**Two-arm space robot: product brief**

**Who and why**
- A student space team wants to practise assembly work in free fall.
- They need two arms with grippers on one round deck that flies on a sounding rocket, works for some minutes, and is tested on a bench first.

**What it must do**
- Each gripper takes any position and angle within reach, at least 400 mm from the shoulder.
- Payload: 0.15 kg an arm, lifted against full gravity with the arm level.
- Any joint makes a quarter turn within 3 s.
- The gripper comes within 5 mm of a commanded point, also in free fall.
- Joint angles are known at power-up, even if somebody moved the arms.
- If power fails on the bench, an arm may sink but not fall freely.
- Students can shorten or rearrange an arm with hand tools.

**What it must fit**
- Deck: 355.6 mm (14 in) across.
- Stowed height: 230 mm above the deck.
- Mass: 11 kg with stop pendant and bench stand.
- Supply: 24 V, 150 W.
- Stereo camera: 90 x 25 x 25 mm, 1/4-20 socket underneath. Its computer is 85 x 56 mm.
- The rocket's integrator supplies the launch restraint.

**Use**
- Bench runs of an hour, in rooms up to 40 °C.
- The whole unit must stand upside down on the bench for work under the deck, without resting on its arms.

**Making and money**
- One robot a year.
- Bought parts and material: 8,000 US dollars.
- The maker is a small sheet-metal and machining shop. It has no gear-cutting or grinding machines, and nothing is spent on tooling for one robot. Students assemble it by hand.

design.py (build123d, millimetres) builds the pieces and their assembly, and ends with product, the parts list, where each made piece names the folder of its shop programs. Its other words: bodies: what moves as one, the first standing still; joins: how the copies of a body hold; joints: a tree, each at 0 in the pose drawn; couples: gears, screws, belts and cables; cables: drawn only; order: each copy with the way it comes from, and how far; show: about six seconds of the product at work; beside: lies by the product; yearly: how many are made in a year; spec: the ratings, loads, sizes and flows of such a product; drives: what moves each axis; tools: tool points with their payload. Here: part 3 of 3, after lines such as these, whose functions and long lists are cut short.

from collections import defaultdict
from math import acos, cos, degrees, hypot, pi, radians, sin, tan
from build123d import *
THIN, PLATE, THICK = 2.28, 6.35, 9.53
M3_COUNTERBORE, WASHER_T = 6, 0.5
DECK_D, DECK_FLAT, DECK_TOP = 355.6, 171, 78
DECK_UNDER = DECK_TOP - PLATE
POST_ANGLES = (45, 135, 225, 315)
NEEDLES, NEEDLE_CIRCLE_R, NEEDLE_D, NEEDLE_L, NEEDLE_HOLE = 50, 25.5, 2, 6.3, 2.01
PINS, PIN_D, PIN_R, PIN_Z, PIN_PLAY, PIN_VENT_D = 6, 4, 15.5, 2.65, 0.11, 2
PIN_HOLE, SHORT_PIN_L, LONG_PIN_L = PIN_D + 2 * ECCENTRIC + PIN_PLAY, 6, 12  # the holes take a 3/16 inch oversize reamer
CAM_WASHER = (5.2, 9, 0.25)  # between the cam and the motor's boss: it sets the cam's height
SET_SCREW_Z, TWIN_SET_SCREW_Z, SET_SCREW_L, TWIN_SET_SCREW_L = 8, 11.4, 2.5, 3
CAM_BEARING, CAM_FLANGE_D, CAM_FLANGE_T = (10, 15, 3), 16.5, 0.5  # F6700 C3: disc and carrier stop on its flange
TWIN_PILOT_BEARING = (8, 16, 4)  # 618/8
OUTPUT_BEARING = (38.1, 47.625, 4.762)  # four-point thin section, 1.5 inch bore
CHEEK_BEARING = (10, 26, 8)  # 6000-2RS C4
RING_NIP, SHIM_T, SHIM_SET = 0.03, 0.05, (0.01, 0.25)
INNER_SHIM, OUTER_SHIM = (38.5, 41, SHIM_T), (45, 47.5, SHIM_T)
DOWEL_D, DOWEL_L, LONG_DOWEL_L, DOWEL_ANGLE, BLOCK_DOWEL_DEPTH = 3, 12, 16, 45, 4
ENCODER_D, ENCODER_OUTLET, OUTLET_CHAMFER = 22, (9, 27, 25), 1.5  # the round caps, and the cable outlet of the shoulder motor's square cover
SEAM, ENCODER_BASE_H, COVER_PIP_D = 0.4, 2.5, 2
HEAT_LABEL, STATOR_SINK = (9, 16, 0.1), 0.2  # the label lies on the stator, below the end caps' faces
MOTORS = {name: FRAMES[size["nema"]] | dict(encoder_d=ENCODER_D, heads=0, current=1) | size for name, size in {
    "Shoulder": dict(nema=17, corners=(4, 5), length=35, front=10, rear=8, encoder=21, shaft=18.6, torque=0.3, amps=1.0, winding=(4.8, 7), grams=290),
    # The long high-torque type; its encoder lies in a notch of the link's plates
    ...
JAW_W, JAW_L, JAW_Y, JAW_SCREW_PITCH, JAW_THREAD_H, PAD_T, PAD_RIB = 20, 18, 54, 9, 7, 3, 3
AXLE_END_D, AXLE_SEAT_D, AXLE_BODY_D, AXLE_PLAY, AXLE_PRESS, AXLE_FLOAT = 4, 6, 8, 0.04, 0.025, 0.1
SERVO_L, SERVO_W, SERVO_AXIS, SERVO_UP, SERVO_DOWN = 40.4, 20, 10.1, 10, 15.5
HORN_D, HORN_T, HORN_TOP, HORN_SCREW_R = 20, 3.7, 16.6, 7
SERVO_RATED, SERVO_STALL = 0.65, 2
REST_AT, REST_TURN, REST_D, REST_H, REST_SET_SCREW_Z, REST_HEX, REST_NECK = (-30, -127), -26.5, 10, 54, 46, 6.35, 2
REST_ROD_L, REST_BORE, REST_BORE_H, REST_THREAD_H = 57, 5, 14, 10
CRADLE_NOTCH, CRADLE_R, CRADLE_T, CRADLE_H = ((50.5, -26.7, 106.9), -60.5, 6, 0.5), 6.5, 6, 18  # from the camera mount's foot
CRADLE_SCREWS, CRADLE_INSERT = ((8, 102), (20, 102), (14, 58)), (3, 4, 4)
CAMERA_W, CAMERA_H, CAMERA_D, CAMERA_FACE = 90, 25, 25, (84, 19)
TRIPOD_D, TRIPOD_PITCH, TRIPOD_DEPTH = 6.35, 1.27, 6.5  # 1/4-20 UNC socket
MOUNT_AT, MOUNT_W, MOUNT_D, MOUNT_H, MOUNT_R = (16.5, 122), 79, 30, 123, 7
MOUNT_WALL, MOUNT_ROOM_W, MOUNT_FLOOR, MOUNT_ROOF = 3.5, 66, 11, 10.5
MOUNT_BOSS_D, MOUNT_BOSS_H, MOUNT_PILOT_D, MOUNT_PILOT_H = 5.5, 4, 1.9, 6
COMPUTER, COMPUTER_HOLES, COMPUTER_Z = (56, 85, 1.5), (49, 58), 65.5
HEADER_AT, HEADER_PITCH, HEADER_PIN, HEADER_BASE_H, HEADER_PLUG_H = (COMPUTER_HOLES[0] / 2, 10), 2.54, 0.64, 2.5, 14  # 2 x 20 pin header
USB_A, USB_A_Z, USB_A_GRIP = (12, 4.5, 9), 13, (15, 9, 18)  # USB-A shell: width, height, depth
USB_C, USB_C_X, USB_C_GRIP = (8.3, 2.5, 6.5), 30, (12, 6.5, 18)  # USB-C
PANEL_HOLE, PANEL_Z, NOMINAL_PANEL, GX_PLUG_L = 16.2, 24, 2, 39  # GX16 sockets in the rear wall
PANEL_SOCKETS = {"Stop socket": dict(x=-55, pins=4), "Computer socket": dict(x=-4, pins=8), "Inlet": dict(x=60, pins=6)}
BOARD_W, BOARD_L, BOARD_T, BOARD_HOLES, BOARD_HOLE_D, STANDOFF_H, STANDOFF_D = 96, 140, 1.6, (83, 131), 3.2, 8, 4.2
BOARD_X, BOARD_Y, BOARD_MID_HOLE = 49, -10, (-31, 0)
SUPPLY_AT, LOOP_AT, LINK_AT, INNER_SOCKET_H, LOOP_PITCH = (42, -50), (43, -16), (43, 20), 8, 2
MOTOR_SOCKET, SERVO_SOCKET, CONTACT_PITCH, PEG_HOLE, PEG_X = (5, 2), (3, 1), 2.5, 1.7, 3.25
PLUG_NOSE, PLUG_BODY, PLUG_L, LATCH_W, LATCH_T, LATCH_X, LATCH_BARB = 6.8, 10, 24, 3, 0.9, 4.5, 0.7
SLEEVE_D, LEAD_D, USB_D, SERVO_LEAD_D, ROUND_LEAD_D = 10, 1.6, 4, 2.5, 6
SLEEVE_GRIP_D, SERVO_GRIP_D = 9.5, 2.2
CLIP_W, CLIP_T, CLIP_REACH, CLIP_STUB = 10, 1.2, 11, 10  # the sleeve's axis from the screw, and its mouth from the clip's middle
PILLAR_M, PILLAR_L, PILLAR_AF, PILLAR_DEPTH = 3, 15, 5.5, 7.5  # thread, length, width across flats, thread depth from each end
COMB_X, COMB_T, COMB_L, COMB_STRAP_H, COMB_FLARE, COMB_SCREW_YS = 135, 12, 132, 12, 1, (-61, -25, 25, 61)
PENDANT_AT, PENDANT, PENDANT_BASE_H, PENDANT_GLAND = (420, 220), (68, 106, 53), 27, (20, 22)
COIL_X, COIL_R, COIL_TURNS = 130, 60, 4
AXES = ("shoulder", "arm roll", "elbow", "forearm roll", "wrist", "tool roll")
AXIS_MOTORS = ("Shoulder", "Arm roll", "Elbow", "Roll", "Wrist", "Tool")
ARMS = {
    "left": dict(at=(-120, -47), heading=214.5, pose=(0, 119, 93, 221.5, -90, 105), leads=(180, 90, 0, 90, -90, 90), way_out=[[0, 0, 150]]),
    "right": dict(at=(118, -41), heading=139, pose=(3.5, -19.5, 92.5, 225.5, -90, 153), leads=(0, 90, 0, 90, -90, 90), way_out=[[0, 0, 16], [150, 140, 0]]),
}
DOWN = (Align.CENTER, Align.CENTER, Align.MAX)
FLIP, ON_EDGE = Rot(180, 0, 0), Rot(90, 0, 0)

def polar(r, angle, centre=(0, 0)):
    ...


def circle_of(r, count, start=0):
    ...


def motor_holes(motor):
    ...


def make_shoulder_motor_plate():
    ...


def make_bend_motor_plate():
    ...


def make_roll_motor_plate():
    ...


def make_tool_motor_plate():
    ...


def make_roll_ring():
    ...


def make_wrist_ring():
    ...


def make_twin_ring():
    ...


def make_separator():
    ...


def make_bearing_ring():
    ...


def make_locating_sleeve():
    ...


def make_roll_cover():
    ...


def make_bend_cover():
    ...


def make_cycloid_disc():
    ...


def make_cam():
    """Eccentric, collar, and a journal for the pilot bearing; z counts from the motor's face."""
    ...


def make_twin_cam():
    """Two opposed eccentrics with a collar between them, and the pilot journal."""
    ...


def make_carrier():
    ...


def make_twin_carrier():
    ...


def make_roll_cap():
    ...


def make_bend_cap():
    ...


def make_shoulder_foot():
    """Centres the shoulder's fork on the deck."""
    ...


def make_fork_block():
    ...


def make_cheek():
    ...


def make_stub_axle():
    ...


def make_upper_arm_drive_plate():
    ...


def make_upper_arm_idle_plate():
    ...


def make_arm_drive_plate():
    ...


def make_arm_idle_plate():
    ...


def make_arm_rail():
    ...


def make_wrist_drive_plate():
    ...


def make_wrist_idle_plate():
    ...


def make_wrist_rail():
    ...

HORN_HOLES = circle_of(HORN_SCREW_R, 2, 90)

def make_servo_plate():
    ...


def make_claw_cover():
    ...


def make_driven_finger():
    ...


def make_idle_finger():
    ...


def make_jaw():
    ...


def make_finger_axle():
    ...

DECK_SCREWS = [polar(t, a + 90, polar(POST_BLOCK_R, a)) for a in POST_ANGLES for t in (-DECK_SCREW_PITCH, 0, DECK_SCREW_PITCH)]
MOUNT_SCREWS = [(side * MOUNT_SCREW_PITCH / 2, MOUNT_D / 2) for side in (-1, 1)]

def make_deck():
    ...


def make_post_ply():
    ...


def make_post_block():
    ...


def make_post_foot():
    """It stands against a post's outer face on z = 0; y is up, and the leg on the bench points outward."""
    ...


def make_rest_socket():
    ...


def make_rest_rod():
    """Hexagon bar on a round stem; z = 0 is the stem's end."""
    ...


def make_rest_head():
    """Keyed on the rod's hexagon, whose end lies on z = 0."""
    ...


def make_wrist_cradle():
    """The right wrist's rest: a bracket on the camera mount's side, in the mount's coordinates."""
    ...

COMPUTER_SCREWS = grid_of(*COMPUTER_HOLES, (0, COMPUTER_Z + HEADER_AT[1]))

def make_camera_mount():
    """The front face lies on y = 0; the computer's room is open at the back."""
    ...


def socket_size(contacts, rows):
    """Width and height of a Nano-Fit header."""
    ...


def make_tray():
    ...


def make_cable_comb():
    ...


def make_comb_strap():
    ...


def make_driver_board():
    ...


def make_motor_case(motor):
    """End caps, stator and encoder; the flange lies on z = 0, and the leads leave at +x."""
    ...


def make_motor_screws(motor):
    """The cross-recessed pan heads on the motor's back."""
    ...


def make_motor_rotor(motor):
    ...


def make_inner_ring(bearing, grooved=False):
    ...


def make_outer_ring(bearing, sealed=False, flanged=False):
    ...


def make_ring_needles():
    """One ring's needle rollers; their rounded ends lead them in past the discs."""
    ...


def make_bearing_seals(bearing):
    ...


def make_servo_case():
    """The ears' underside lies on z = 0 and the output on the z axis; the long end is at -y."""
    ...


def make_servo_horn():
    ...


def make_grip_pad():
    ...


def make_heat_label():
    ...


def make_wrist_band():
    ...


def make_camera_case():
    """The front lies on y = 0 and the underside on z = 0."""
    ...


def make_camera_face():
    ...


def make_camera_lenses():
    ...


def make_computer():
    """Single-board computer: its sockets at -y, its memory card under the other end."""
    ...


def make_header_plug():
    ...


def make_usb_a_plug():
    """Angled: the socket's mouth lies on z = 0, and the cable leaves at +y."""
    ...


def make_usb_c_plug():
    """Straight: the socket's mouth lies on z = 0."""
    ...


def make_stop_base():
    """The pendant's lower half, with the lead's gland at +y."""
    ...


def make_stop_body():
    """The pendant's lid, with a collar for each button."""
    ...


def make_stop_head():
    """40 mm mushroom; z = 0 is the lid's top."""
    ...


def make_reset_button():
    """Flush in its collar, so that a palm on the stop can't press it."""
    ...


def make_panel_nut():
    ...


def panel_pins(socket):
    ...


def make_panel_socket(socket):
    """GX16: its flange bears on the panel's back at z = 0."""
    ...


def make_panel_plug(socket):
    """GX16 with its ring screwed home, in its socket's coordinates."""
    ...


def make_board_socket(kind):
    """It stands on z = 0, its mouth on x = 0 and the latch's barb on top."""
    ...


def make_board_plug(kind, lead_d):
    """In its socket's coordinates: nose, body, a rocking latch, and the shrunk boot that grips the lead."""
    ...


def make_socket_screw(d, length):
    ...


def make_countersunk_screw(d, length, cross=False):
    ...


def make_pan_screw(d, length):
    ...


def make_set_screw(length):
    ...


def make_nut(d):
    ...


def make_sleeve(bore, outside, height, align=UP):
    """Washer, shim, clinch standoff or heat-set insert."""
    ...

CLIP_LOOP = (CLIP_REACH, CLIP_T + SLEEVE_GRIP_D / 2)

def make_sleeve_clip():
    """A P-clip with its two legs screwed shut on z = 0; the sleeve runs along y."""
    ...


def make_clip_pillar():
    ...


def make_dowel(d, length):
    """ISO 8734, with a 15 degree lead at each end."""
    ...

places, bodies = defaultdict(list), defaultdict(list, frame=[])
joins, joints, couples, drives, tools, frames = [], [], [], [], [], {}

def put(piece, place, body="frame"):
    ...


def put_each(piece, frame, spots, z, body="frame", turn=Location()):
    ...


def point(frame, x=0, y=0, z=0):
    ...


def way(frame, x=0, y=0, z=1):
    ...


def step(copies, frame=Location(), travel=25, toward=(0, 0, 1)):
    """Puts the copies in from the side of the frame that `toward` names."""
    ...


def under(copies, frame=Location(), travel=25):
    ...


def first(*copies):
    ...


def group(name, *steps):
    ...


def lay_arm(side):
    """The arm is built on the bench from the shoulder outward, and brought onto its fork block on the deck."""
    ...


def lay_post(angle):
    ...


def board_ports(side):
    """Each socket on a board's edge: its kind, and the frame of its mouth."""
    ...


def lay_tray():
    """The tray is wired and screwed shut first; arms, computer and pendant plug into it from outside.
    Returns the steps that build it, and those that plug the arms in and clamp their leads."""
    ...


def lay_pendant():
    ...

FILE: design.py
def lay_camera():
    foot = frames["mount"] = Pos(*MOUNT_AT, DECK_TOP)
    back = foot * Pos(0, MOUNT_WALL + MOUNT_BOSS_H, 0) * ON_EDGE * Rot(0, 180, 0)
    board, flank = back * Pos(0, COMPUTER_Z, 0), foot * Location(Plane.YZ.offset(MOUNT_W / 2))
    mount, inserts = put("Camera mount", foot), put_each("Mount insert", foot, MOUNT_SCREWS, 0, turn=FLIP)
    side_inserts = put_each("Cradle insert", flank, CRADLE_SCREWS, 0)
    joins.extend([insert, mount, "press"] for insert in inserts + side_inserts)  # knurled and melted in
    camera = [put(f"Camera {part}", foot * Pos(0, 0, MOUNT_H)) for part in ("case", "face", "lenses")]
    tripod = put("Tripod screw", foot * Pos(0, CAMERA_D / 2, MOUNT_H - MOUNT_ROOF + TRIPOD_DEPTH) * FLIP)
    computer, plug_steps = put("Computer", board), []
    for name, socket, mouth in (("Header plug", computer, board * Pos(*HEADER_AT, COMPUTER[2] + HEADER_BASE_H)),
                                ("USB-A plug", computer, board * Pos(0, -COMPUTER[1] / 2, USB_A_Z) * ON_EDGE),
                                ("USB-C plug", camera[0], foot * Pos(USB_C_X, CAMERA_D, MOUNT_H + CAMERA_H / 2) * Rot(-90, 0, 0))):
        frames[name] = mouth
        joins.append([plug := put(name, mouth), socket, "press"])  # gripped by the contacts' springs
        plug_steps.append(step(plug, mouth, 10))
    return [group("camera", first(mount), under(inserts), step(side_inserts, flank), step(camera), under(tripod, travel=20), step(computer, back, 30),
                  step(put_each("Computer screw", back, COMPUTER_SCREWS, COMPUTER[2]), back, 30), *plug_steps),
            step("@camera", toward=(0, 1, 0), travel=60), under(put_each("Fitting screw", foot, MOUNT_SCREWS, -PLATE, turn=FLIP)),
            under(put("Wrist cradle", foot), travel=20), step(put_each("Cradle screw", flank, CRADLE_SCREWS, CRADLE_T), flank, 15),
            step(put("Computer plug", frames["Computer socket"]), frames["Computer socket"], 15)]


def lay_rest():
    foot = Pos(*REST_AT, DECK_TOP) * Rot(0, 0, REST_TURN)
    socket, rod = put("Rest socket", foot), put("Rest rod", foot * Pos(0, 0, REST_H - REST_BORE_H))
    joins.append([head := put("Rest head", foot * Pos(0, 0, REST_H + REST_NECK + REST_ROD_L)), rod, "glue"])
    lock = put("Set screw", foot * Pos((REST_BORE - AXLE_PLAY) / 2 + SET_SCREW_L, 0, REST_SET_SCREW_Z) * Rot(0, 90, 0))
    return [group("rest", first(socket), step(rod), step(lock, foot, 10, (1, 0, 0)), step(head)), step("@rest"),
            under(put("Fitting screw", foot * Pos(0, 0, -PLATE) * FLIP))]


deck_copy = put("Deck", Pos(0, 0, DECK_UNDER))
post_blocks, post_steps = zip(*(lay_post(angle) for angle in POST_ANGLES))
tray_steps, arm_plug_steps = lay_tray()
pendant, pendant_steps = lay_pendant()
order = [first(deck_copy), *post_blocks, step(put_each("Deck screw", Location(), DECK_SCREWS, DECK_TOP)), *tray_steps, *lay_rest(),
         *lay_arm("left"), *lay_arm("right"), *arm_plug_steps, *lay_camera(), *(s for steps in post_steps for s in steps), *pendant_steps]

# Stowed, the arms lie across each other. They stand up, and lean clear of each other and of the posts, before an axis uses its whole travel
UNSTOWED = {f"{side} {axis}": angle for side in ("right", "left") for axis, angle in (("elbow", 90), ("wrist", -90))}
LEAN_CLEAR = {
    "left shoulder": {"left arm roll": 60, "left elbow": 150},
    "left arm roll": {"left shoulder": 30},
    "left elbow": {"left arm roll": -200},
    "left wrist": {"left forearm roll": 60},
    "right shoulder": {"right arm roll": 201, "right elbow": 30},
    "right arm roll": {"right shoulder": -10, "right forearm roll": 90},
    "right elbow": {"right arm roll": -60},
}
for joint in joints:
    if any(drive["joint"] == joint["name"] for drive in drives):
        joint["after"] = {name: angle for name, angle in (UNSTOWED | LEAN_CLEAR.get(joint["name"], {})).items() if name != joint["name"]}

# ---------------------------------------------------------------- harness
# Rails, on each arm's driver board:
#   24 V, 3.5 A: bench supply or rocket, by two inlet pins of its own and a 4 A fuse; feeds the 5 V converter and the motor rail
#   motor rail, 24 V, 2.7 A: through the latching relay and a transistor that ramps it up; a suppressor diode clamps it
#   6.5 V, 3 A: converter on the motor rail; feeds the claw servo
#   5 V, 3 A: converter ahead of the relay; feeds the encoders and the controller, and from the left board the computer and its camera
# Each motor has a DRV8825, good for 1.5 A a phase without a heat sink and trimmed to 1.41 times its motor's rated current (half of that for the wrists),
# and a sleeve with four winding wires and six encoder wires (5 V, ground, SSI clock and data pairs), which ends in a keyed, latching plug.
# The servo's three wires share the tool motor's sleeve and have a plug of their own. The computer talks to each controller by a serial line.
# Encoder pairs, serial lines and the servo's pulse line each cross a TVS array at their socket on the board
# Stop: 24 V runs from the left board through the launch inhibit loop (inlet pins 5 and 6) to the pendant's two stop contacts.
#   The first keeps each board's latching relay in; once it has dropped, only the reset button pulls it in again.
#   The second enables the drivers and holds six small relays, which otherwise switch each winding from its driver to a capacitor.
#   The controller reads the loop, the relay and the drivers' faults; after a reset nothing moves until it enables the rail from the measured pose.
#   Encoders, controllers and camera stay on. In flight a plug takes the pendant's place and bridges its four pins.
# There are no holding brakes and no fans. When the stop is pressed or the supply fails, the motors brake the arm by themselves: 68 uF in each
#   winding's loop tunes out its inductance, so that the drag rises to 19 N m at the shoulder, 6.4 at the arm roll and 11.7 at the elbow,
#   against 5.7, 2.6 and 2.6 of gravity. It catches each of them from its rated speed, and a stretched, loaded arm sinks at 25, 40 and 30 degrees a second.
RED, GREEN, BLUE, BLACK, WHITE = (f"{colour} plastic" for colour in ("#c8304a", "#1c8a78", "#2850a8", "black", "#d8d0c8"))
# Each sleeve between its clip and the comb, in the order of the sockets from the front: (the link that it lies along, x, y, z).
# It is tied nowhere between them: the loops past the rim lie loose, and pay out what the stretched and rolled arm needs
SLEEVES = {
    "left": {
        "forearm roll": [(3, -63, -4, 207), (2, -110, 10, 188), (0, -151, -5, 167), (0, -176, -58, 136), (0, -172, -101, 116), (0, -150, -148, 78),
                         (0, -141, -148, 40), (0, -152, -131, 14), (0, -184, -90, 7), (0, -180, -53, 25)],
        "elbow": [(2, -91, 4, 178), (1, -141, 31, 160), (0, -186, 22, 145), (0, -238, 7, 82), (0, -238, -21, 54), (0, -213, -35, 38)],
        "tool roll": [(5, -46, -36, 203), (3, -63, 13, 160), (1, -92, 42, 147), (0, -136, 89, 127), (0, -183, 131, 100), (0, -212, 139, 47),
                      (0, -287, 155, 9), (0, -312, 96, 7), (0, -246, 21, 9), (0, -193, 0, 27)],
        "wrist": [(4, -35, -89, 170), (0, -18, -108, 114), (0, 2, -119, 97), (0, 40, -142, 86), (0, 90, -137, 86), (0, 133, -99, 90),
                  (0, 177, -70, 72), (0, 177, -41, 28), (0, 117, -28, 7), (0, 0, -11, 12), (0, -137, 95, 20), (0, -204, 145, 6), (0, -261, 131, 7),
                  (0, -266, 70, 14), (0, -228, 35, 38)],
        "arm roll": [(0, -202, 41, 142), (0, -219, 74, 109), (0, -234, 72, 55), (0, -209, 59, 27)],
        "shoulder": [(0, -63, -66, 117), (0, -67, -28, 97), (0, -86, 27, 85), (0, -153, 102, 108), (0, -204, 113, 95), (0, -221, 99, 63),
                     (0, -202, 77, 37)],
    },
    "right": {
        "shoulder": [(0, 59, -60, 130), (0, 58, -81, 151), (0, 58, -113, 153), (0, 72, -142, 134), (0, 96, -154, 108), (0, 125, -149, 85),
                     (0, 150, -120, 68), (0, 178, -78, 51), (0, 169, -49, 43)],
        "elbow": [(2, 56, -20, 190), (1, 83, 14, 173), (0, 145, 17, 159), (0, 184, -39, 116), (0, 233, -57, 84), (0, 244, -37, 47),
                  (0, 216, -13, 26)],
        "tool roll": [(5, 50, -3, 206), (3, 76, -32, 192), (1, 110, -61, 167), (0, 132, -78, 143), (0, 177, -84, 122), (0, 203, -94, 85),
                      (0, 270, -121, 22), (0, 331, -113, 7), (0, 348, -52, 6), (0, 284, -14, 9), (0, 206, 0, 23)],
        "arm roll": [(1, 169, -4, 169), (0, 200, 4, 115), (0, 251, -23, 79), (0, 269, -15, 49), (0, 261, 27, 14), (0, 211, 41, 7)],
        "forearm roll": [(3, 101, 27, 177), (1, 130, 54, 159), (0, 177, 59, 127), (0, 250, 59, 101), (0, 311, 52, 65), (0, 302, 46, 18),
                         (0, 245, 49, 7), (0, 199, 49, 28)],
        "wrist": [(4, 126, 24, 181), (0, 200, 111, 111), (0, 242, 141, 78), (0, 309, 138, 29), (0, 306, 74, 7), (0, 228, 61, 13), (0, 185, 65, 27)],
    },
}
# An arm roll's sleeve passes round its link on the way to its clip, which stands where the shoulder can't bring it down on the deck
BEFORE_CLIP = {"left arm roll": [(-92, -70, 169), (-86, -45, 166), (-98, -22, 169)], "right arm roll": [(86, -43, 156), (97, -14, 166)]}
# Each servo's lead, with a loop that lets it wind round the last stack through the whole tool roll
SERVO_LEADS = {
    "left": [(6, 47, -72, 168), (6, 37, -76, 159), (6, 14, -43, 137), (5, -23, -91, 153), (5, -23, -101, 159), (5, -2, -113, 184)],
    "right": [(6, -6, 86, 163), (6, 6, 106, 146), (6, 3, 85, 104), (6, 21, 59, 111), (5, 36, 79, 156), (5, 45, 62, 179)],
}
LEAD_BOW = 5  # the leads between motor and sleeve hang slack by this much
cables = []


def cable(d, finish, *through):
    cables.append({"d": d, "finish": finish, "through": [[body, list(Vector(at)), list(Vector(toward).normalized())] for body, at, toward in through]})


def on(body, frame, at, toward):
    return body, point(frame, *at), way(frame, *toward)


def link_name(side, link):
    return f"{side} {AXES[link - 1]}" if link else "frame"


def smooth(points):
    """The direction of a fair curve at each of its points."""
    legs = [(b - a).normalized() for a, b in zip(points, points[1:])]
    ways = [(a + b).normalized() for a, b in zip(legs, legs[1:])]
    return [legs[0] * 2 * legs[0].dot(ways[0]) - ways[0], *ways, legs[-1]]


def through_clip(joint, body, onward):
    """From the sleeve's mouth to the place where it leaves its clip for the point `onward`."""
    loop = frames[f"{joint} clip"] * Pos(CLIP_LOOP[0], 0, CLIP_LOOP[1])
    sense = 1 if (onward - loop.position).dot(Vector(way(loop, 0, 1, 0))) > 0 else -1
    before = [Vector(spot) for spot in BEFORE_CLIP.get(joint, [])]
    held = [on(body, loop, (0, sense * along, 0), (0, sense, 0)) for along in (-CLIP_W / 2 if before else -CLIP_STUB, CLIP_W / 2)]
    ways = smooth([*before, Vector(held[0][1])]) if before else []
    return [*((body, at, toward) for at, toward in zip(before, ways)), *held]


def through_comb(port, kind):
    """From the comb's outer face to the plug's boot."""
    face = COMB_X + COMB_T / 2 - BOARD_X - BOARD_W / 2
    comb = [on("frame", port, (-along, 0, socket_size(*MOTOR_SOCKET)[1] / 2), (1, 0, 0)) for along in (face, face - COMB_T)]
    return [*comb, on("frame", port, (-PLUG_L, 0, socket_size(*kind)[1] / 2), (1, 0, 0))]


def lay_sleeve(side, axis, route, row):
    k, (*ports, (_, servo_port)) = AXES.index(axis), board_ports(side)
    body, motor, size = link_name(side, k), frames[f"{side} {axis} motor"], MOTORS[AXIS_MOTORS[k]]
    points = [Vector(spot[1:]) for spot in route]
    head = through_clip(f"{side} {axis}", body, points[0]) if k else []
    tail = through_comb(ports[row if side == "left" else -1 - row][1], MOTOR_SOCKET)
    ways = smooth([*(Vector(at) for _, at, _ in head), *points, Vector(tail[0][1])])[len(head):]
    run = [*head, *zip([link_name(side, spot[0]) for spot in route], points, ways)]
    cable(SLEEVE_D, "black fabric", *run, *tail)

    mouth, heading = Vector(run[0][1]), Vector(run[0][2])
    edge, rear, back = size["side"] / 2, size["rear"] / 2 - size["length"], -size["length"] - ENCODER_BASE_H / 2
    if k == 0:
        toward, outlets = (0, 0, 1), [[(edge + ENCODER_OUTLET[0] / 2, across, 2 - size["length"])] for across in (-4, -2, 0, 2, 4)]
    else:
        toward, outlets = (1, 0, 0), [[(edge, across, rear)] for across in (-3, -1, 1, 3)]
        outlets.append([(edge, 0, rear - 4)] if k in (1, 5) else [(size["encoder_d"] / 2, 0, back)] + [(edge, 0, back)] * (k != 3))
    for outlet, colour, (u, v) in zip(outlets, (RED, BLUE, GREEN, BLACK, WHITE), circle_of(2, 5)):
        *stub, (_, root, out) = [on(body, motor, at, toward) for at in outlet]
        root, out, end = Vector(root), Vector(out), Plane(mouth, z_dir=heading).from_local_coords((u, v, 0))
        bow = root + (end - root) / 3 + out * (LEAD_BOW if k else 0)
        rise, fall = (bow - root).normalized(), (end - bow).normalized()
        cable(LEAD_D, colour, *stub, (body, root, out * (4 if stub else 1) + rise * 2), (body, bow, rise + fall), (body, end, heading + fall * 2))
    if k == 5:
        outlet = on(link_name(side, 6), frames[f"{side} claw motor"], (0, SERVO_AXIS - SERVO_L, 4 - SERVO_DOWN), (0, -1, 0))
        loop = [Vector(spot[1:]) for spot in SERVO_LEADS[side]]
        links = [link_name(side, spot[0]) for spot in SERVO_LEADS[side]]
        cable(SERVO_LEAD_D, WHITE, outlet, *zip(links, loop, smooth([Vector(outlet[1]), *loop, mouth])[1:]), (body, mouth, heading))
        cable(SERVO_LEAD_D, WHITE, run[-1], *through_comb(servo_port, SERVO_SOCKET))


def lay_tray_wires(side, k):
    """Supply pair, stop wires and computer lead of one board."""
    board, tray = frames[f"{side} board"], frames["tray"]
    pin = lambda spot, along: on("frame", board, (spot[0], spot[1] + along, BOARD_T + INNER_SOCKET_H), (0, 0, 1))
    cup = lambda socket, n, toward=1: on("frame", frames[socket], (*panel_pins(socket)[n], -12), (0, 0, toward))
    lane = lambda x, y, toward=(0, 1, 0): on("frame", tray, (x, y, 37 + 2.5 * k), toward)
    cable(LEAD_D, RED, pin(SUPPLY_AT, -2), lane(45, 52), cup("Inlet", 2 * k))
    cable(LEAD_D, BLACK, pin(SUPPLY_AT, 2), lane(48, 52), cup("Inlet", 2 * k + 1))
    for n in (1, 2, 3):
        cable(LEAD_D, BLUE, pin(LOOP_AT, LOOP_PITCH * (n - 2)), lane(2.5 * n - 50, 45), cup("Stop socket", n))
    cable(USB_D, WHITE, pin(LINK_AT, 0), lane(5 * k - 20, 42), cup("Computer socket", 3 * k))
    if side == "left":
        cable(LEAD_D, BLUE, pin(LOOP_AT, -2 * LOOP_PITCH), lane(42, 52), cup("Inlet", 4))
        cable(LEAD_D, BLUE, cup("Inlet", 5, -1), lane(0, 56, (-1, 0, 0)), cup("Stop socket", 0))


def lay_rear_leads():
    """The camera's USB cable, the computer's 5 V and serial lines, and the pendant's lead with its slack in a coil."""
    mount, lane = frames["mount"], PENDANT_AT[1]
    plug = lambda socket, toward: on("frame", frames[socket], (0, 0, 1 + GX_PLUG_L), (0, 0, toward))
    cable(USB_D, BLACK, on("frame", frames["USB-C plug"], (0, 0, USB_C_GRIP[2]), (0, 0, 1)), on("frame", mount, (26, 62, 115), (0, 0, -1)),
          on("frame", mount, (8, 56, 40), (-0.3, -0.1, -1)), on("frame", frames["USB-A plug"], (0, USB_A_GRIP[2] - USB_A_GRIP[1] / 2, 2 + USB_A_GRIP[1] / 2), (0, -1, 0)))
    cable(ROUND_LEAD_D, BLACK, on("frame", frames["Header plug"], (0, 0, HEADER_PLUG_H), (0, 0, 1)), on("frame", mount, (-HEADER_AT[0], 60, 50), (0, 0.3, -1)),
          on("frame", mount, (-HEADER_AT[0], 68, 0), (0, 0, -1)), plug("Computer socket", -1))
    rise = ROUND_LEAD_D + 0.5
    turns = [("frame", (*polar(COIL_R, angle - 90, (COIL_X, lane + COIL_R)), ROUND_LEAD_D / 2 + rise * angle / 360), (*polar(1, angle), 0))
             for angle in range(0, 360 * COIL_TURNS + 1, 45)]
    cable(ROUND_LEAD_D, BLACK, plug("Stop socket", 1), ("frame", (-35, 200, 30), (1, 0.8, -0.6)), ("frame", (40, lane, ROUND_LEAD_D / 2), (1, 0, 0)), *turns,
          on("frame", frames["pendant"], (0, PENDANT[1] / 2 + PENDANT_GLAND[1], PENDANT_BASE_H / 2), (0, -1, 0)))


for side, routes in SLEEVES.items():
    for row, (axis, route) in enumerate(routes.items()):
        lay_sleeve(side, axis, route, row)
    lay_tray_wires(side, list(ARMS).index(side))
lay_rear_leads()

if __name__ == "__main__":
    def copies(name, piece):
        return [place * piece for place in places[name]]

    assembly = Compound(children=[
        *copies("Deck", make_deck()),  # Deck
        *copies("Post ply", make_post_ply()),  # Post ply
        *copies("Post block", make_post_block()),  # Post block
        *copies("Post foot", make_post_foot()),  # Post foot
        *copies("Shoulder foot", make_shoulder_foot()),  # Shoulder foot
        *copies("Fork block", make_fork_block()),  # Fork block
        *copies("Cheek", make_cheek()),  # Cheek
        *copies("Stub axle", make_stub_axle()),  # Stub axle
        *copies("Shoulder motor plate", make_shoulder_motor_plate()),  # Shoulder motor plate
        *copies("Bend motor plate", make_bend_motor_plate()),  # Bend motor plate
        *copies("Roll motor plate", make_roll_motor_plate()),  # Roll motor plate
        *copies("Tool motor plate", make_tool_motor_plate()),  # Tool motor plate
        *copies("Roll ring", make_roll_ring()),  # Roll ring
        *copies("Wrist ring", make_wrist_ring()),  # Wrist ring
        *copies("Twin ring", make_twin_ring()),  # Twin ring
        *copies("Separator", make_separator()),  # Separator
        *copies("Bearing ring", make_bearing_ring()),  # Bearing ring
        *copies("Locating sleeve", make_locating_sleeve()),  # Locating sleeve
        *copies("Roll cover", make_roll_cover()),  # Roll cover
        *copies("Bend cover", make_bend_cover()),  # Bend cover
        *copies("Cycloid disc", make_cycloid_disc()),  # Cycloid disc
        *copies("Cam", make_cam()),  # Cam
        *copies("Twin cam", make_twin_cam()),  # Twin cam
        *copies("Carrier", make_carrier()),  # Carrier
        *copies("Twin carrier", make_twin_carrier()),  # Twin carrier
        *copies("Roll cap", make_roll_cap()),  # Roll cap
        *copies("Bend cap", make_bend_cap()),  # Bend cap
        *copies("Upper arm drive plate", make_upper_arm_drive_plate()),  # Upper arm drive plate
        *copies("Upper arm idle plate", make_upper_arm_idle_plate()),  # Upper arm idle plate
        *copies("Arm drive plate", make_arm_drive_plate()),  # Arm drive plate
        *copies("Arm idle plate", make_arm_idle_plate()),  # Arm idle plate
        *copies("Arm rail", make_arm_rail()),  # Arm rail
        *copies("Wrist drive plate", make_wrist_drive_plate()),  # Wrist drive plate
        *copies("Wrist idle plate", make_wrist_idle_plate()),  # Wrist idle plate
        *copies("Wrist rail", make_wrist_rail()),  # Wrist rail
        *copies("Servo plate", make_servo_plate()),  # Servo plate
        *copies("Claw cover", make_claw_cover()),  # Claw cover
        *copies("Driven finger", make_driven_finger()),  # Driven finger
        *copies("Idle finger", make_idle_finger()),  # Idle finger
        *copies("Jaw", make_jaw()),  # Jaw
        *copies("Finger axle", make_finger_axle()),  # Finger axle
        *copies("Rest socket", make_rest_socket()),  # Rest socket
        *copies("Rest rod", make_rest_rod()),  # Rest rod
        *copies("Rest head", make_rest_head()),  # Rest head
        *copies("Wrist cradle", make_wrist_cradle()),  # Wrist cradle
        *copies("Camera mount", make_camera_mount()),  # Camera mount
        *copies("Tray", make_tray()),  # Tray
        *copies("Cable comb", make_cable_comb()),  # Cable comb
        *copies("Comb strap", make_comb_strap()),  # Comb strap
        *copies("Driver board", make_driver_board()),  # Driver board
        *copies("Shoulder motor case", make_motor_case("Shoulder")),  # Shoulder motor case
        *copies("Shoulder motor rotor", make_motor_rotor("Shoulder")),  # Shoulder motor rotor
        *copies("Shoulder motor screws", make_motor_screws("Shoulder")),  # Shoulder motor screws
        *copies("Arm roll motor case", make_motor_case("Arm roll")),  # Arm roll motor case
        *copies("Arm roll motor rotor", make_motor_rotor("Arm roll")),  # Arm roll motor rotor
        *copies("Arm roll motor screws", make_motor_screws("Arm roll")),  # Arm roll motor screws
        *copies("Elbow motor case", make_motor_case("Elbow")),  # Elbow motor case
        *copies("Elbow motor rotor", make_motor_rotor("Elbow")),  # Elbow motor rotor
        *copies("Elbow motor screws", make_motor_screws("Elbow")),  # Elbow motor screws
        *copies("Wrist motor case", make_motor_case("Wrist")),  # Wrist motor case
        *copies("Wrist motor rotor", make_motor_rotor("Wrist")),  # Wrist motor rotor
        *copies("Wrist motor screws", make_motor_screws("Wrist")),  # Wrist motor screws
        *copies("Tool motor case", make_motor_case("Tool")),  # Tool motor case
        *copies("Tool motor rotor", make_motor_rotor("Tool")),  # Tool motor rotor
        *copies("Tool motor screws", make_motor_screws("Tool")),  # Tool motor screws
        *copies("Roll motor case", make_motor_case("Roll")),  # Roll motor case
        *copies("Roll motor rotor", make_motor_rotor("Roll")),  # Roll motor rotor
        *copies("Roll motor screws", make_motor_screws("Roll")),  # Roll motor screws
        *copies("Cam bearing outer ring", make_outer_ring(CAM_BEARING, flanged=True)),  # Cam bearing outer ring
        *copies("Cam bearing inner ring", make_inner_ring(CAM_BEARING)),  # Cam bearing inner ring
        *copies("Twin pilot bearing outer ring", make_outer_ring(TWIN_PILOT_BEARING)),  # Twin pilot bearing outer ring
        *copies("Twin pilot bearing inner ring", make_inner_ring(TWIN_PILOT_BEARING)),  # Twin pilot bearing inner ring
        *copies("Output bearing outer ring", make_outer_ring(OUTPUT_BEARING)),  # Output bearing outer ring
        *copies("Output bearing inner ring", make_inner_ring(OUTPUT_BEARING)),  # Output bearing inner ring
        *copies("Cheek bearing outer ring", make_outer_ring(CHEEK_BEARING, sealed=True)),  # Cheek bearing outer ring
        *copies("Cheek bearing inner ring", make_inner_ring(CHEEK_BEARING, grooved=True)),  # Cheek bearing inner ring
        *copies("Cheek bearing seals", make_bearing_seals(CHEEK_BEARING)),  # Cheek bearing seals
        *copies("Ring needles", make_ring_needles()),  # Ring needles
        *copies("Cam washer", make_sleeve(*CAM_WASHER)),  # Cam washer
        *copies("Inner shim", make_sleeve(*INNER_SHIM)),  # Inner shim
        *copies("Outer shim", make_sleeve(*OUTER_SHIM)),  # Outer shim
        *copies("Sleeve clip", make_sleeve_clip()),  # Sleeve clip
        *copies("Clip pillar", make_clip_pillar()),  # Clip pillar
        *copies("Servo case", make_servo_case()),  # Servo case
        *copies("Servo horn", make_servo_horn()),  # Servo horn
        *copies("Grip pad", make_grip_pad()),  # Grip pad
        *copies("Wrist band", make_wrist_band()),  # Wrist band
        *copies("Heat label", make_heat_label()),  # Heat label
        *copies("Camera case", make_camera_case()),  # Camera case
        *copies("Camera face", make_camera_face()),  # Camera face
        *copies("Camera lenses", make_camera_lenses()),  # Camera lenses
        *copies("Computer", make_computer()),  # Computer
        *copies("Header plug", make_header_plug()),  # Header plug
        *copies("USB-A plug", make_usb_a_plug()),  # USB-A plug
        *copies("USB-C plug", make_usb_c_plug()),  # USB-C plug
        *copies("Stop base", make_stop_base()),  # Stop base
        *copies("Stop body", make_stop_body()),  # Stop body
        *copies("Stop head", make_stop_head()),  # Stop head
        *copies("Reset button", make_reset_button()),  # Reset button
        *copies("Stop socket", make_panel_socket("Stop socket")),  # Stop socket
        *copies("Stop socket nut", make_panel_nut()),  # Stop socket nut
        *copies("Stop plug", make_panel_plug("Stop socket")),  # Stop plug
        *copies("Computer socket", make_panel_socket("Computer socket")),  # Computer socket
        *copies("Computer socket nut", make_panel_nut()),  # Computer socket nut
        *copies("Computer plug", make_panel_plug("Computer socket")),  # Computer plug
        *copies("Inlet", make_panel_socket("Inlet")),  # Inlet
        *copies("Inlet nut", make_panel_nut()),  # Inlet nut
        *copies("Motor socket", make_board_socket(MOTOR_SOCKET)),  # Motor socket
        *copies("Motor plug", make_board_plug(MOTOR_SOCKET, SLEEVE_D)),  # Motor plug
        *copies("Servo socket", make_board_socket(SERVO_SOCKET)),  # Servo socket
        *copies("Servo plug", make_board_plug(SERVO_SOCKET, SERVO_LEAD_D)),  # Servo plug
        *copies("Set screw", make_set_screw(SET_SCREW_L)),  # Set screw
        *copies("Long set screw", make_set_screw(TWIN_SET_SCREW_L)),  # Long set screw
        *copies("Motor screw", make_countersunk_screw(3, 5)),  # Motor screw
        *copies("Small motor screw", make_countersunk_screw(2.5, 4)),  # Small motor screw
        *copies("Jaw screw", make_countersunk_screw(2.5, 8)),  # Jaw screw
        *copies("Rim bolt", make_countersunk_screw(3, 16)),  # Rim bolt
        *copies("Long rim bolt", make_countersunk_screw(3, 25)),  # Long rim bolt
        *copies("Rail bolt", make_countersunk_screw(3, 18)),  # Rail bolt
        *copies("Cap screw", make_countersunk_screw(3, 8)),  # Cap screw
        *copies("Deck screw", make_countersunk_screw(4, 16, cross=True)),  # Deck screw
        *copies("Block screw", make_socket_screw(3, 18)),  # Block screw
        *copies("Drive screw", make_socket_screw(3, 12)),  # Drive screw
        *copies("Link screw", make_socket_screw(2, 25)),  # Link screw
        *copies("Fork screw", make_socket_screw(3, 45)),  # Fork screw
        *copies("Long fork screw", make_socket_screw(3, 50)),  # Long fork screw
        *copies("Claw screw", make_socket_screw(3, 35)),  # Claw screw
        *copies("Horn screw", make_socket_screw(3, 10)),  # Horn screw
        *copies("Cradle screw", make_socket_screw(3, 10)),  # Cradle screw

        *copies("Clip screw", make_socket_screw(3, 8)),  # Clip screw
        *copies("Comb screw", make_socket_screw(3, 50)),  # Comb screw
        *copies("Foot screw", make_socket_screw(3, 20)),  # Foot screw
        *copies("Servo screw", make_socket_screw(4, 8)),  # Servo screw
        *copies("Fitting screw", make_socket_screw(4, 12)),  # Fitting screw
        *copies("Tray screw", make_socket_screw(3, 6)),  # Tray screw
        *copies("Tripod screw", make_socket_screw(TRIPOD_D, 9.5)),  # Tripod screw
        *copies("Post screw", make_pan_screw(3, 25)),  # Post screw
        *copies("Computer screw", make_pan_screw(2.2, 6.5)),  # Computer screw
        *copies("Nut", make_nut(3)),  # Nut
        *copies("Link nut", make_nut(2)),  # Link nut
        *copies("Washer", make_sleeve(3.2, 7, WASHER_T)),  # Washer
        *copies("Standoff", make_sleeve(3, STANDOFF_D, STANDOFF_H)),  # Standoff
        *copies("Mount insert", make_sleeve(4, 5, 6, DOWN)),  # Mount insert
        *copies("Cradle insert", make_sleeve(*CRADLE_INSERT, DOWN)),  # Cradle insert
        *copies("Output pin", make_dowel(PIN_D, SHORT_PIN_L)),  # Output pin
        *copies("Long output pin", make_dowel(PIN_D, LONG_PIN_L)),  # Long output pin
        *copies("Dowel", make_dowel(DOWEL_D, DOWEL_L)),  # Dowel
        *copies("Long dowel", make_dowel(DOWEL_D, LONG_DOWEL_L)),  # Long dowel
    ])


def made(name, material="aluminium 6061-T6", finish="aluminium", **more):
    return {name: {"folder": name.lower().replace(" ", "_"), "material": material, "finish": finish, **more}}


def tapped(d, pitch, start, end, male=False):
    return {"male": male, "d": d, "pitch": pitch, "from": list(start), "to": list(end)}


def motor_pieces(motor):
    size = MOTORS[motor]
    sold = (f"NEMA {size['nema']} stepper motor with battery-free multi-turn absolute SSI encoder, {size['side']:.0f} x {size['length']}, D shaft 5 x {size['shaft']}, "
            f"{size['torque']} N m, {size['amps']} A, {size['winding'][0]} ohm, {size['winding'][1]} mH, 24 V")
    holes = [tapped(size["screw"], {3: 0.5, 2.5: 0.45}[size["screw"]], (x, y, 0), (x, y, -size["tapped"])) for x, y in motor_holes(motor)]
    rotor = round(size["grams"] * 0.18)
    return {f"{motor} motor case": {"bought": sold, "material": "laminated steel", "finish": "black paint", "grams": size["grams"] - rotor, "threads": holes},
            f"{motor} motor rotor": {"bought": sold, "material": "steel", "finish": "ground steel", "grams": rotor},
            f"{motor} motor screws": {"bought": sold, "material": "steel", "finish": "blackened steel" if motor == "Shoulder" else "zinc steel", "grams": 0.5}}


def bearing_pieces(name, sold, outer, inner):
    return {f"{name} {ring} ring": {"bought": sold, "material": "bearing steel", "finish": "ground steel", "grams": grams}
            for ring, grams in (("outer", outer), ("inner", inner))}


def panel_pieces(name, plug=None):
    sold = f"16 mm, {PANEL_SOCKETS[name]['pins']} pins, 125 V, {4 if PANEL_SOCKETS[name]['pins'] > 6 else 5} A"
    metal = {"bought": f"GX aviation connector, panel socket {sold}", "material": "zinc alloy, nickel plated", "finish": "nickel"}
    pieces = {name: metal | {"grams": 12, "threads": [tapped(16, 1, (0, 0, 0), (0, 0, 11.5), True)]},
              f"{name} nut": metal | {"material": "brass, nickel plated", "grams": 1.4, "threads": [tapped(16, 1, (0, 0, 2), (0, 0, 4))]}}
    if plug:
        pieces[plug] = metal | {"bought": f"GX aviation plug {sold}", "grams": 23, "threads": [tapped(16, 1, (0, 0, 4.5), (0, 0, 11.5))]}
    return pieces


def bought(name, sold, material, finish, grams):
    return {name: {"bought": sold, "material": material, "finish": finish, "grams": grams}}


SERVO = f"low-profile digital servo 40 x 20 x 25.5 with steel gears and disc horn, {SERVO_STALL} N m, 6.5 V 3 A"
CAMERA = "stereo depth camera 90 x 25 x 25, USB 3, 5 V 0.7 A"
STOP = "control station 68 x 106 x 53 with cable gland: emergency stop button, 40 mm head, twist release, 2 NC, and flush reset button, 1 NO, 24 V 3 A"
SEALED = "sealed ball bearing 6000-2RS C4, 10 x 26 x 8"
STANDARD = {
    "Motor screw": "ISO10642 M3x5", "Small motor screw": "ISO10642 M2.5x4", "Rim bolt": "ISO10642 M3x16", "Long rim bolt": "ISO10642 M3x25",
    "Rail bolt": "ISO10642 M3x18", "Cap screw": "ISO10642 M3x8", "Block screw": "ISO4762 M3x18", "Drive screw": "ISO4762 M3x12",
    "Link screw": "ISO4762 M2x25", "Fork screw": "ISO4762 M3x45", "Long fork screw": "ISO4762 M3x50", "Claw screw": "ISO4762 M3x35",
    "Horn screw": "ISO4762 M3x10", "Servo screw": "ISO4762 M4x8", "Fitting screw": "ISO4762 M4x12", "Tray screw": "ISO4762 M3x6",
    "Post screw": "ISO7045 M3x25", "Computer screw": "TAPPING 2.2x6.5", "Set screw": "ISO4026 M2.5x2.5", "Nut": "ISO4032 M3", "Link nut": "ISO4032 M2",
    "Washer": "ISO7089 M3", "Standoff": "STANDOFF M3x8", "Mount insert": "INSERT M4x6", "Long set screw": "ISO4026 M2.5x3",
    "Jaw screw": "ISO10642 M2.5x8", "Cradle screw": "ISO4762 M3x10", "Cradle insert": "INSERT M3x4", "Clip screw": "ISO4762 M3x8",
    "Comb screw": "ISO4762 M3x50", "Foot screw": "ISO4762 M3x20",
}
PIECES = {name: {"bought": sold, "finish": "brass" if "insert" in name else "stainless steel"} for name, sold in STANDARD.items()}
for name in ("Deck", "Post block", "Post foot", "Shoulder foot", "Fork block", "Cheek", "Shoulder motor plate", "Bend motor plate", "Roll motor plate",
             "Tool motor plate", "Separator", "Bearing ring", "Roll cover", "Bend cover", "Roll cap", "Bend cap", "Arm drive plate", "Arm idle plate",
             "Wrist drive plate", "Wrist idle plate", "Servo plate", "Claw cover", "Driven finger", "Idle finger", "Jaw",
             "Upper arm drive plate", "Upper arm idle plate"):
    PIECES |= made(name)
for name in ("Roll ring", "Wrist ring", "Twin ring", "Carrier", "Twin carrier", "Arm rail", "Wrist rail"):
    PIECES |= made(name, "aluminium 7075-T6")
for name in ("Cam", "Twin cam", "Rest rod"):  # bar as sold, about 30 HRC
    PIECES |= made(name, "alloy steel 42CrMo4", "steel")
for name in ("Stub axle", "Rest socket", "Locating sleeve"):
    PIECES |= made(name, "stainless steel 303", "stainless steel")
for name in ("Rest head", "Wrist cradle"):  # PETG would soften under a wrist motor at full current
    PIECES |= made(name, "ASA", "black plastic")
for name in ("Cable comb", "Comb strap"):
    PIECES |= made(name, "PETG", "black plastic")
for name in MOTORS:
    PIECES |= motor_pieces(name)
for name, pin_d, length, grams in (("Output pin", PIN_D, SHORT_PIN_L, 0.6), ("Long output pin", PIN_D, LONG_PIN_L, 1.2), ("Dowel", DOWEL_D, DOWEL_L, 0.67),
                                   ("Long dowel", DOWEL_D, LONG_DOWEL_L, 0.9)):
    PIECES |= bought(name, f"hardened dowel pin {pin_d} m6 x {length}, steel, ISO 8734", "hardened steel, 60 HRC", "ground steel", grams)
for name, (bore, outside, thick) in (("Inner shim", INNER_SHIM), ("Outer shim", OUTER_SHIM)):
    PIECES |= bought(name, f"precision shim ring {bore} x {outside} x {thick}, from a set of {SHIM_SET[0]} to {SHIM_SET[1]} thick", "stainless steel 304", "stainless steel", 0.07)
for name, contacts, grams in (("Motor", "2 x 5", 2), ("Servo", "1 x 3", 0.6)):
    PIECES |= bought(f"{name} socket", f"Nano-Fit board socket, right angle, {contacts} contacts, 6 A", "pa6, glass-filled", "black plastic", grams)
    PIECES |= bought(f"{name} plug", f"Nano-Fit latching plug with shrunk boot, {contacts} contacts, 6 A", "pa6", "black plastic", 1.5 * grams)
PIECES |= {
    **made("Post ply", "MDF", "MDF"), **made("Finger axle", "brass C360", "brass"), **made("Camera mount", "PETG", "#e6dab8 plastic"),
    **made("Tray", "aluminium 5052-H32", "black anodised aluminium"),
    **made("Driver board", "FR4", "green plastic"), **made("Cycloid disc", "wear steel 450 HB", "steel"),
    **bought("Ring needles", f"{NEEDLES} needle rollers {NEEDLE_D} x {NEEDLE_L}, DIN 5402-3", "hardened steel, 60 HRC", "ground steel", 7.7),
    **bought("Cam washer", "ptfe washer M5, {} x {} x {}".format(*CAM_WASHER), "PTFE", "white plastic", 0.03),
    **bought("Sleeve clip", f"nylon P-clip {SLEEVE_GRIP_D} mm, {CLIP_W} wide, M3, black", "pa6", "black plastic", 0.85),
    "Clip pillar": {"bought": f"hexagon standoff M{PILLAR_M} x {PILLAR_L}, female-female, {PILLAR_AF} across flats, brass", "material": "brass", "finish": "brass", "grams": 2.64,
                    "threads": [tapped(PILLAR_M, 0.5, (0, 0, end), (0, 0, PILLAR_DEPTH)) for end in (0, PILLAR_L)]},
    **bought("Grip pad", f"self-adhesive ribbed gripper pad {JAW_W} x {JAW_L} x {PAD_T}, 50 Shore A", "rubber NBR", "black rubber", 1.2),
    **bearing_pieces("Cam bearing", "flanged ball bearing F6700 C3, open, 10 x 15 x 3", 1.1, 0.5),
    **bearing_pieces("Twin pilot bearing", "ball bearing 618/8, open, 8 x 16 x 4", 2.2, 0.9),
    **bearing_pieces("Output bearing", "thin section bearing 38.1 x 47.625 x 4.762, four-point", 12, 6.5),
    **bearing_pieces("Cheek bearing", SEALED, 14.5, 3.5),
    "Cheek bearing seals": {"bought": SEALED, "material": "rubber NBR", "finish": "black rubber", "grams": 0.6},
    "Servo case": {"bought": SERVO, "material": "pa6, glass-filled", "finish": "black plastic", "grams": 52},
    "Servo horn": {"bought": SERVO, "material": "aluminium", "finish": "aluminium", "grams": 4,
                   "threads": [tapped(3, 0.5, (x, y, HORN_TOP), (x, y, HORN_TOP - HORN_T)) for x, y in HORN_HOLES]},
    "Wrist band": {"bought": "silicone band 65 x 12 x 2", "material": "silicone", "finish": "black rubber", "grams": 6},
    **bought("Heat label", "self-adhesive warning label, hot surface, {} x {} x {}, polycarbonate".format(*HEAT_LABEL), "PC", "yellow plastic", 0.02),
    "Camera case": {"bought": CAMERA, "material": "aluminium", "finish": "#dcdcd8 paint", "grams": 70,
                    "threads": [tapped(TRIPOD_D, TRIPOD_PITCH, (0, CAMERA_D / 2, 0), (0, CAMERA_D / 2, TRIPOD_DEPTH))]},
    "Camera face": {"bought": CAMERA, "material": "acrylic", "finish": "black plastic", "grams": 1.6},
    "Camera lenses": {"bought": CAMERA, "material": "glass", "finish": "#2c3a2c plastic", "grams": 0.6},
    "Computer": {"bought": "single-board computer 85 x 56, USB 3, 5 V 1.5 A", "material": "FR4", "finish": "green plastic", "grams": 46},
    **bought("Header plug", "keyed crimp plug 2 x 20, 2.54 mm, 3 A", "pa6", "black plastic", 4),
    **bought("USB-A plug", "angled USB-A plug, moulded on the camera's 4 mm USB 3 cable, 2 A", "PVC", "black plastic", 6),
    **bought("USB-C plug", "USB-C plug with a short grip, moulded on the camera's 4 mm USB 3 cable, 3 A", "PVC", "black plastic", 3),
    **bought("Stop base", STOP, "PC", "grey plastic", 90), **bought("Stop body", STOP, "PC", "yellow plastic", 130),
    **bought("Stop head", STOP, "pa6", "red plastic", 15), **bought("Reset button", STOP, "pa6", "blue plastic", 3),
    **panel_pieces("Stop socket", "Stop plug"), **panel_pieces("Computer socket", "Computer plug"), **panel_pieces("Inlet"),
    "Deck screw": {"bought": "countersunk cross-recessed screw ISO 7046, M4 x 16, brass", "material": "brass", "finish": "brass", "grams": 1.9,
                   "threads": [tapped(4, 0.7, (0, 0, -1.75), (0, 0, -16), True)]},
    "Tripod screw": {"bought": "socket cap screw 1/4-20 UNC x 3/8", "material": "stainless steel 304", "finish": "stainless steel", "grams": 5,
                     "threads": [tapped(TRIPOD_D, TRIPOD_PITCH, (0, 0, 0), (0, 0, -9.5), True)]},
}

SHOW = [
    (0.3, (0, 0, 0, 0, 0, 0, 0), (0, 0, 8, 0, 0, 0, 0)),
    (1.0, (0, 0, 0, 0, 0, 0, 0), (15, 5, 50, -15, -50, 0, 0)),
    (0.2, (0, 0, 8, 0, 0, 0, 0), (15, 5, 50, -15, -50, 0, 0)),
    (1.2, (0, 40, 60, 0, -15, 0, 0), (10, -20, 95, 30, -65, -45, 35)),
    (1.4, (-8, -14, 116, -2, -5, 60, 35), (10, -85, 67, 102, -3, -90, 35)),
    (0.6, (-8, -14, 116, -2, -5, 60, 0), (10, -85, 67, 102, -3, -90, 0)),
    (1.5, (-40, -35, 75, 5, -65, 140, 0), (-35, -55, 80, 85, -75, 0, 0)),
    (0.5, (-40, -35, 75, 5, -65, 140, 35), (-35, -55, 80, 85, -75, 0, 35)),
]

product = {
    "name": "Two-arm space robot",
    "yearly": 1,
    "pieces": PIECES,
    "bodies": bodies,
    "joins": joins,
    "joints": joints,
    "couples": couples,
    "drives": drives,
    "tools": tools,
    "cables": cables,
    "order": order,
    "beside": pendant,
    "show": [{"move": {f"{side} {axis}": angle for side, angles in zip(ARMS, pose) for axis, angle in zip((*AXES, "claw"), angles)}, "seconds": seconds}
             for seconds, *pose in SHOW],
    "spec": {"grams": 8900, "volts": 24, "watts": 150,
             "mates": [["Shoulder motor plate-1", "NEMA 17"], ["Bend motor plate-1", "NEMA 14"], ["Roll motor plate-1", "NEMA 11"]]},
}
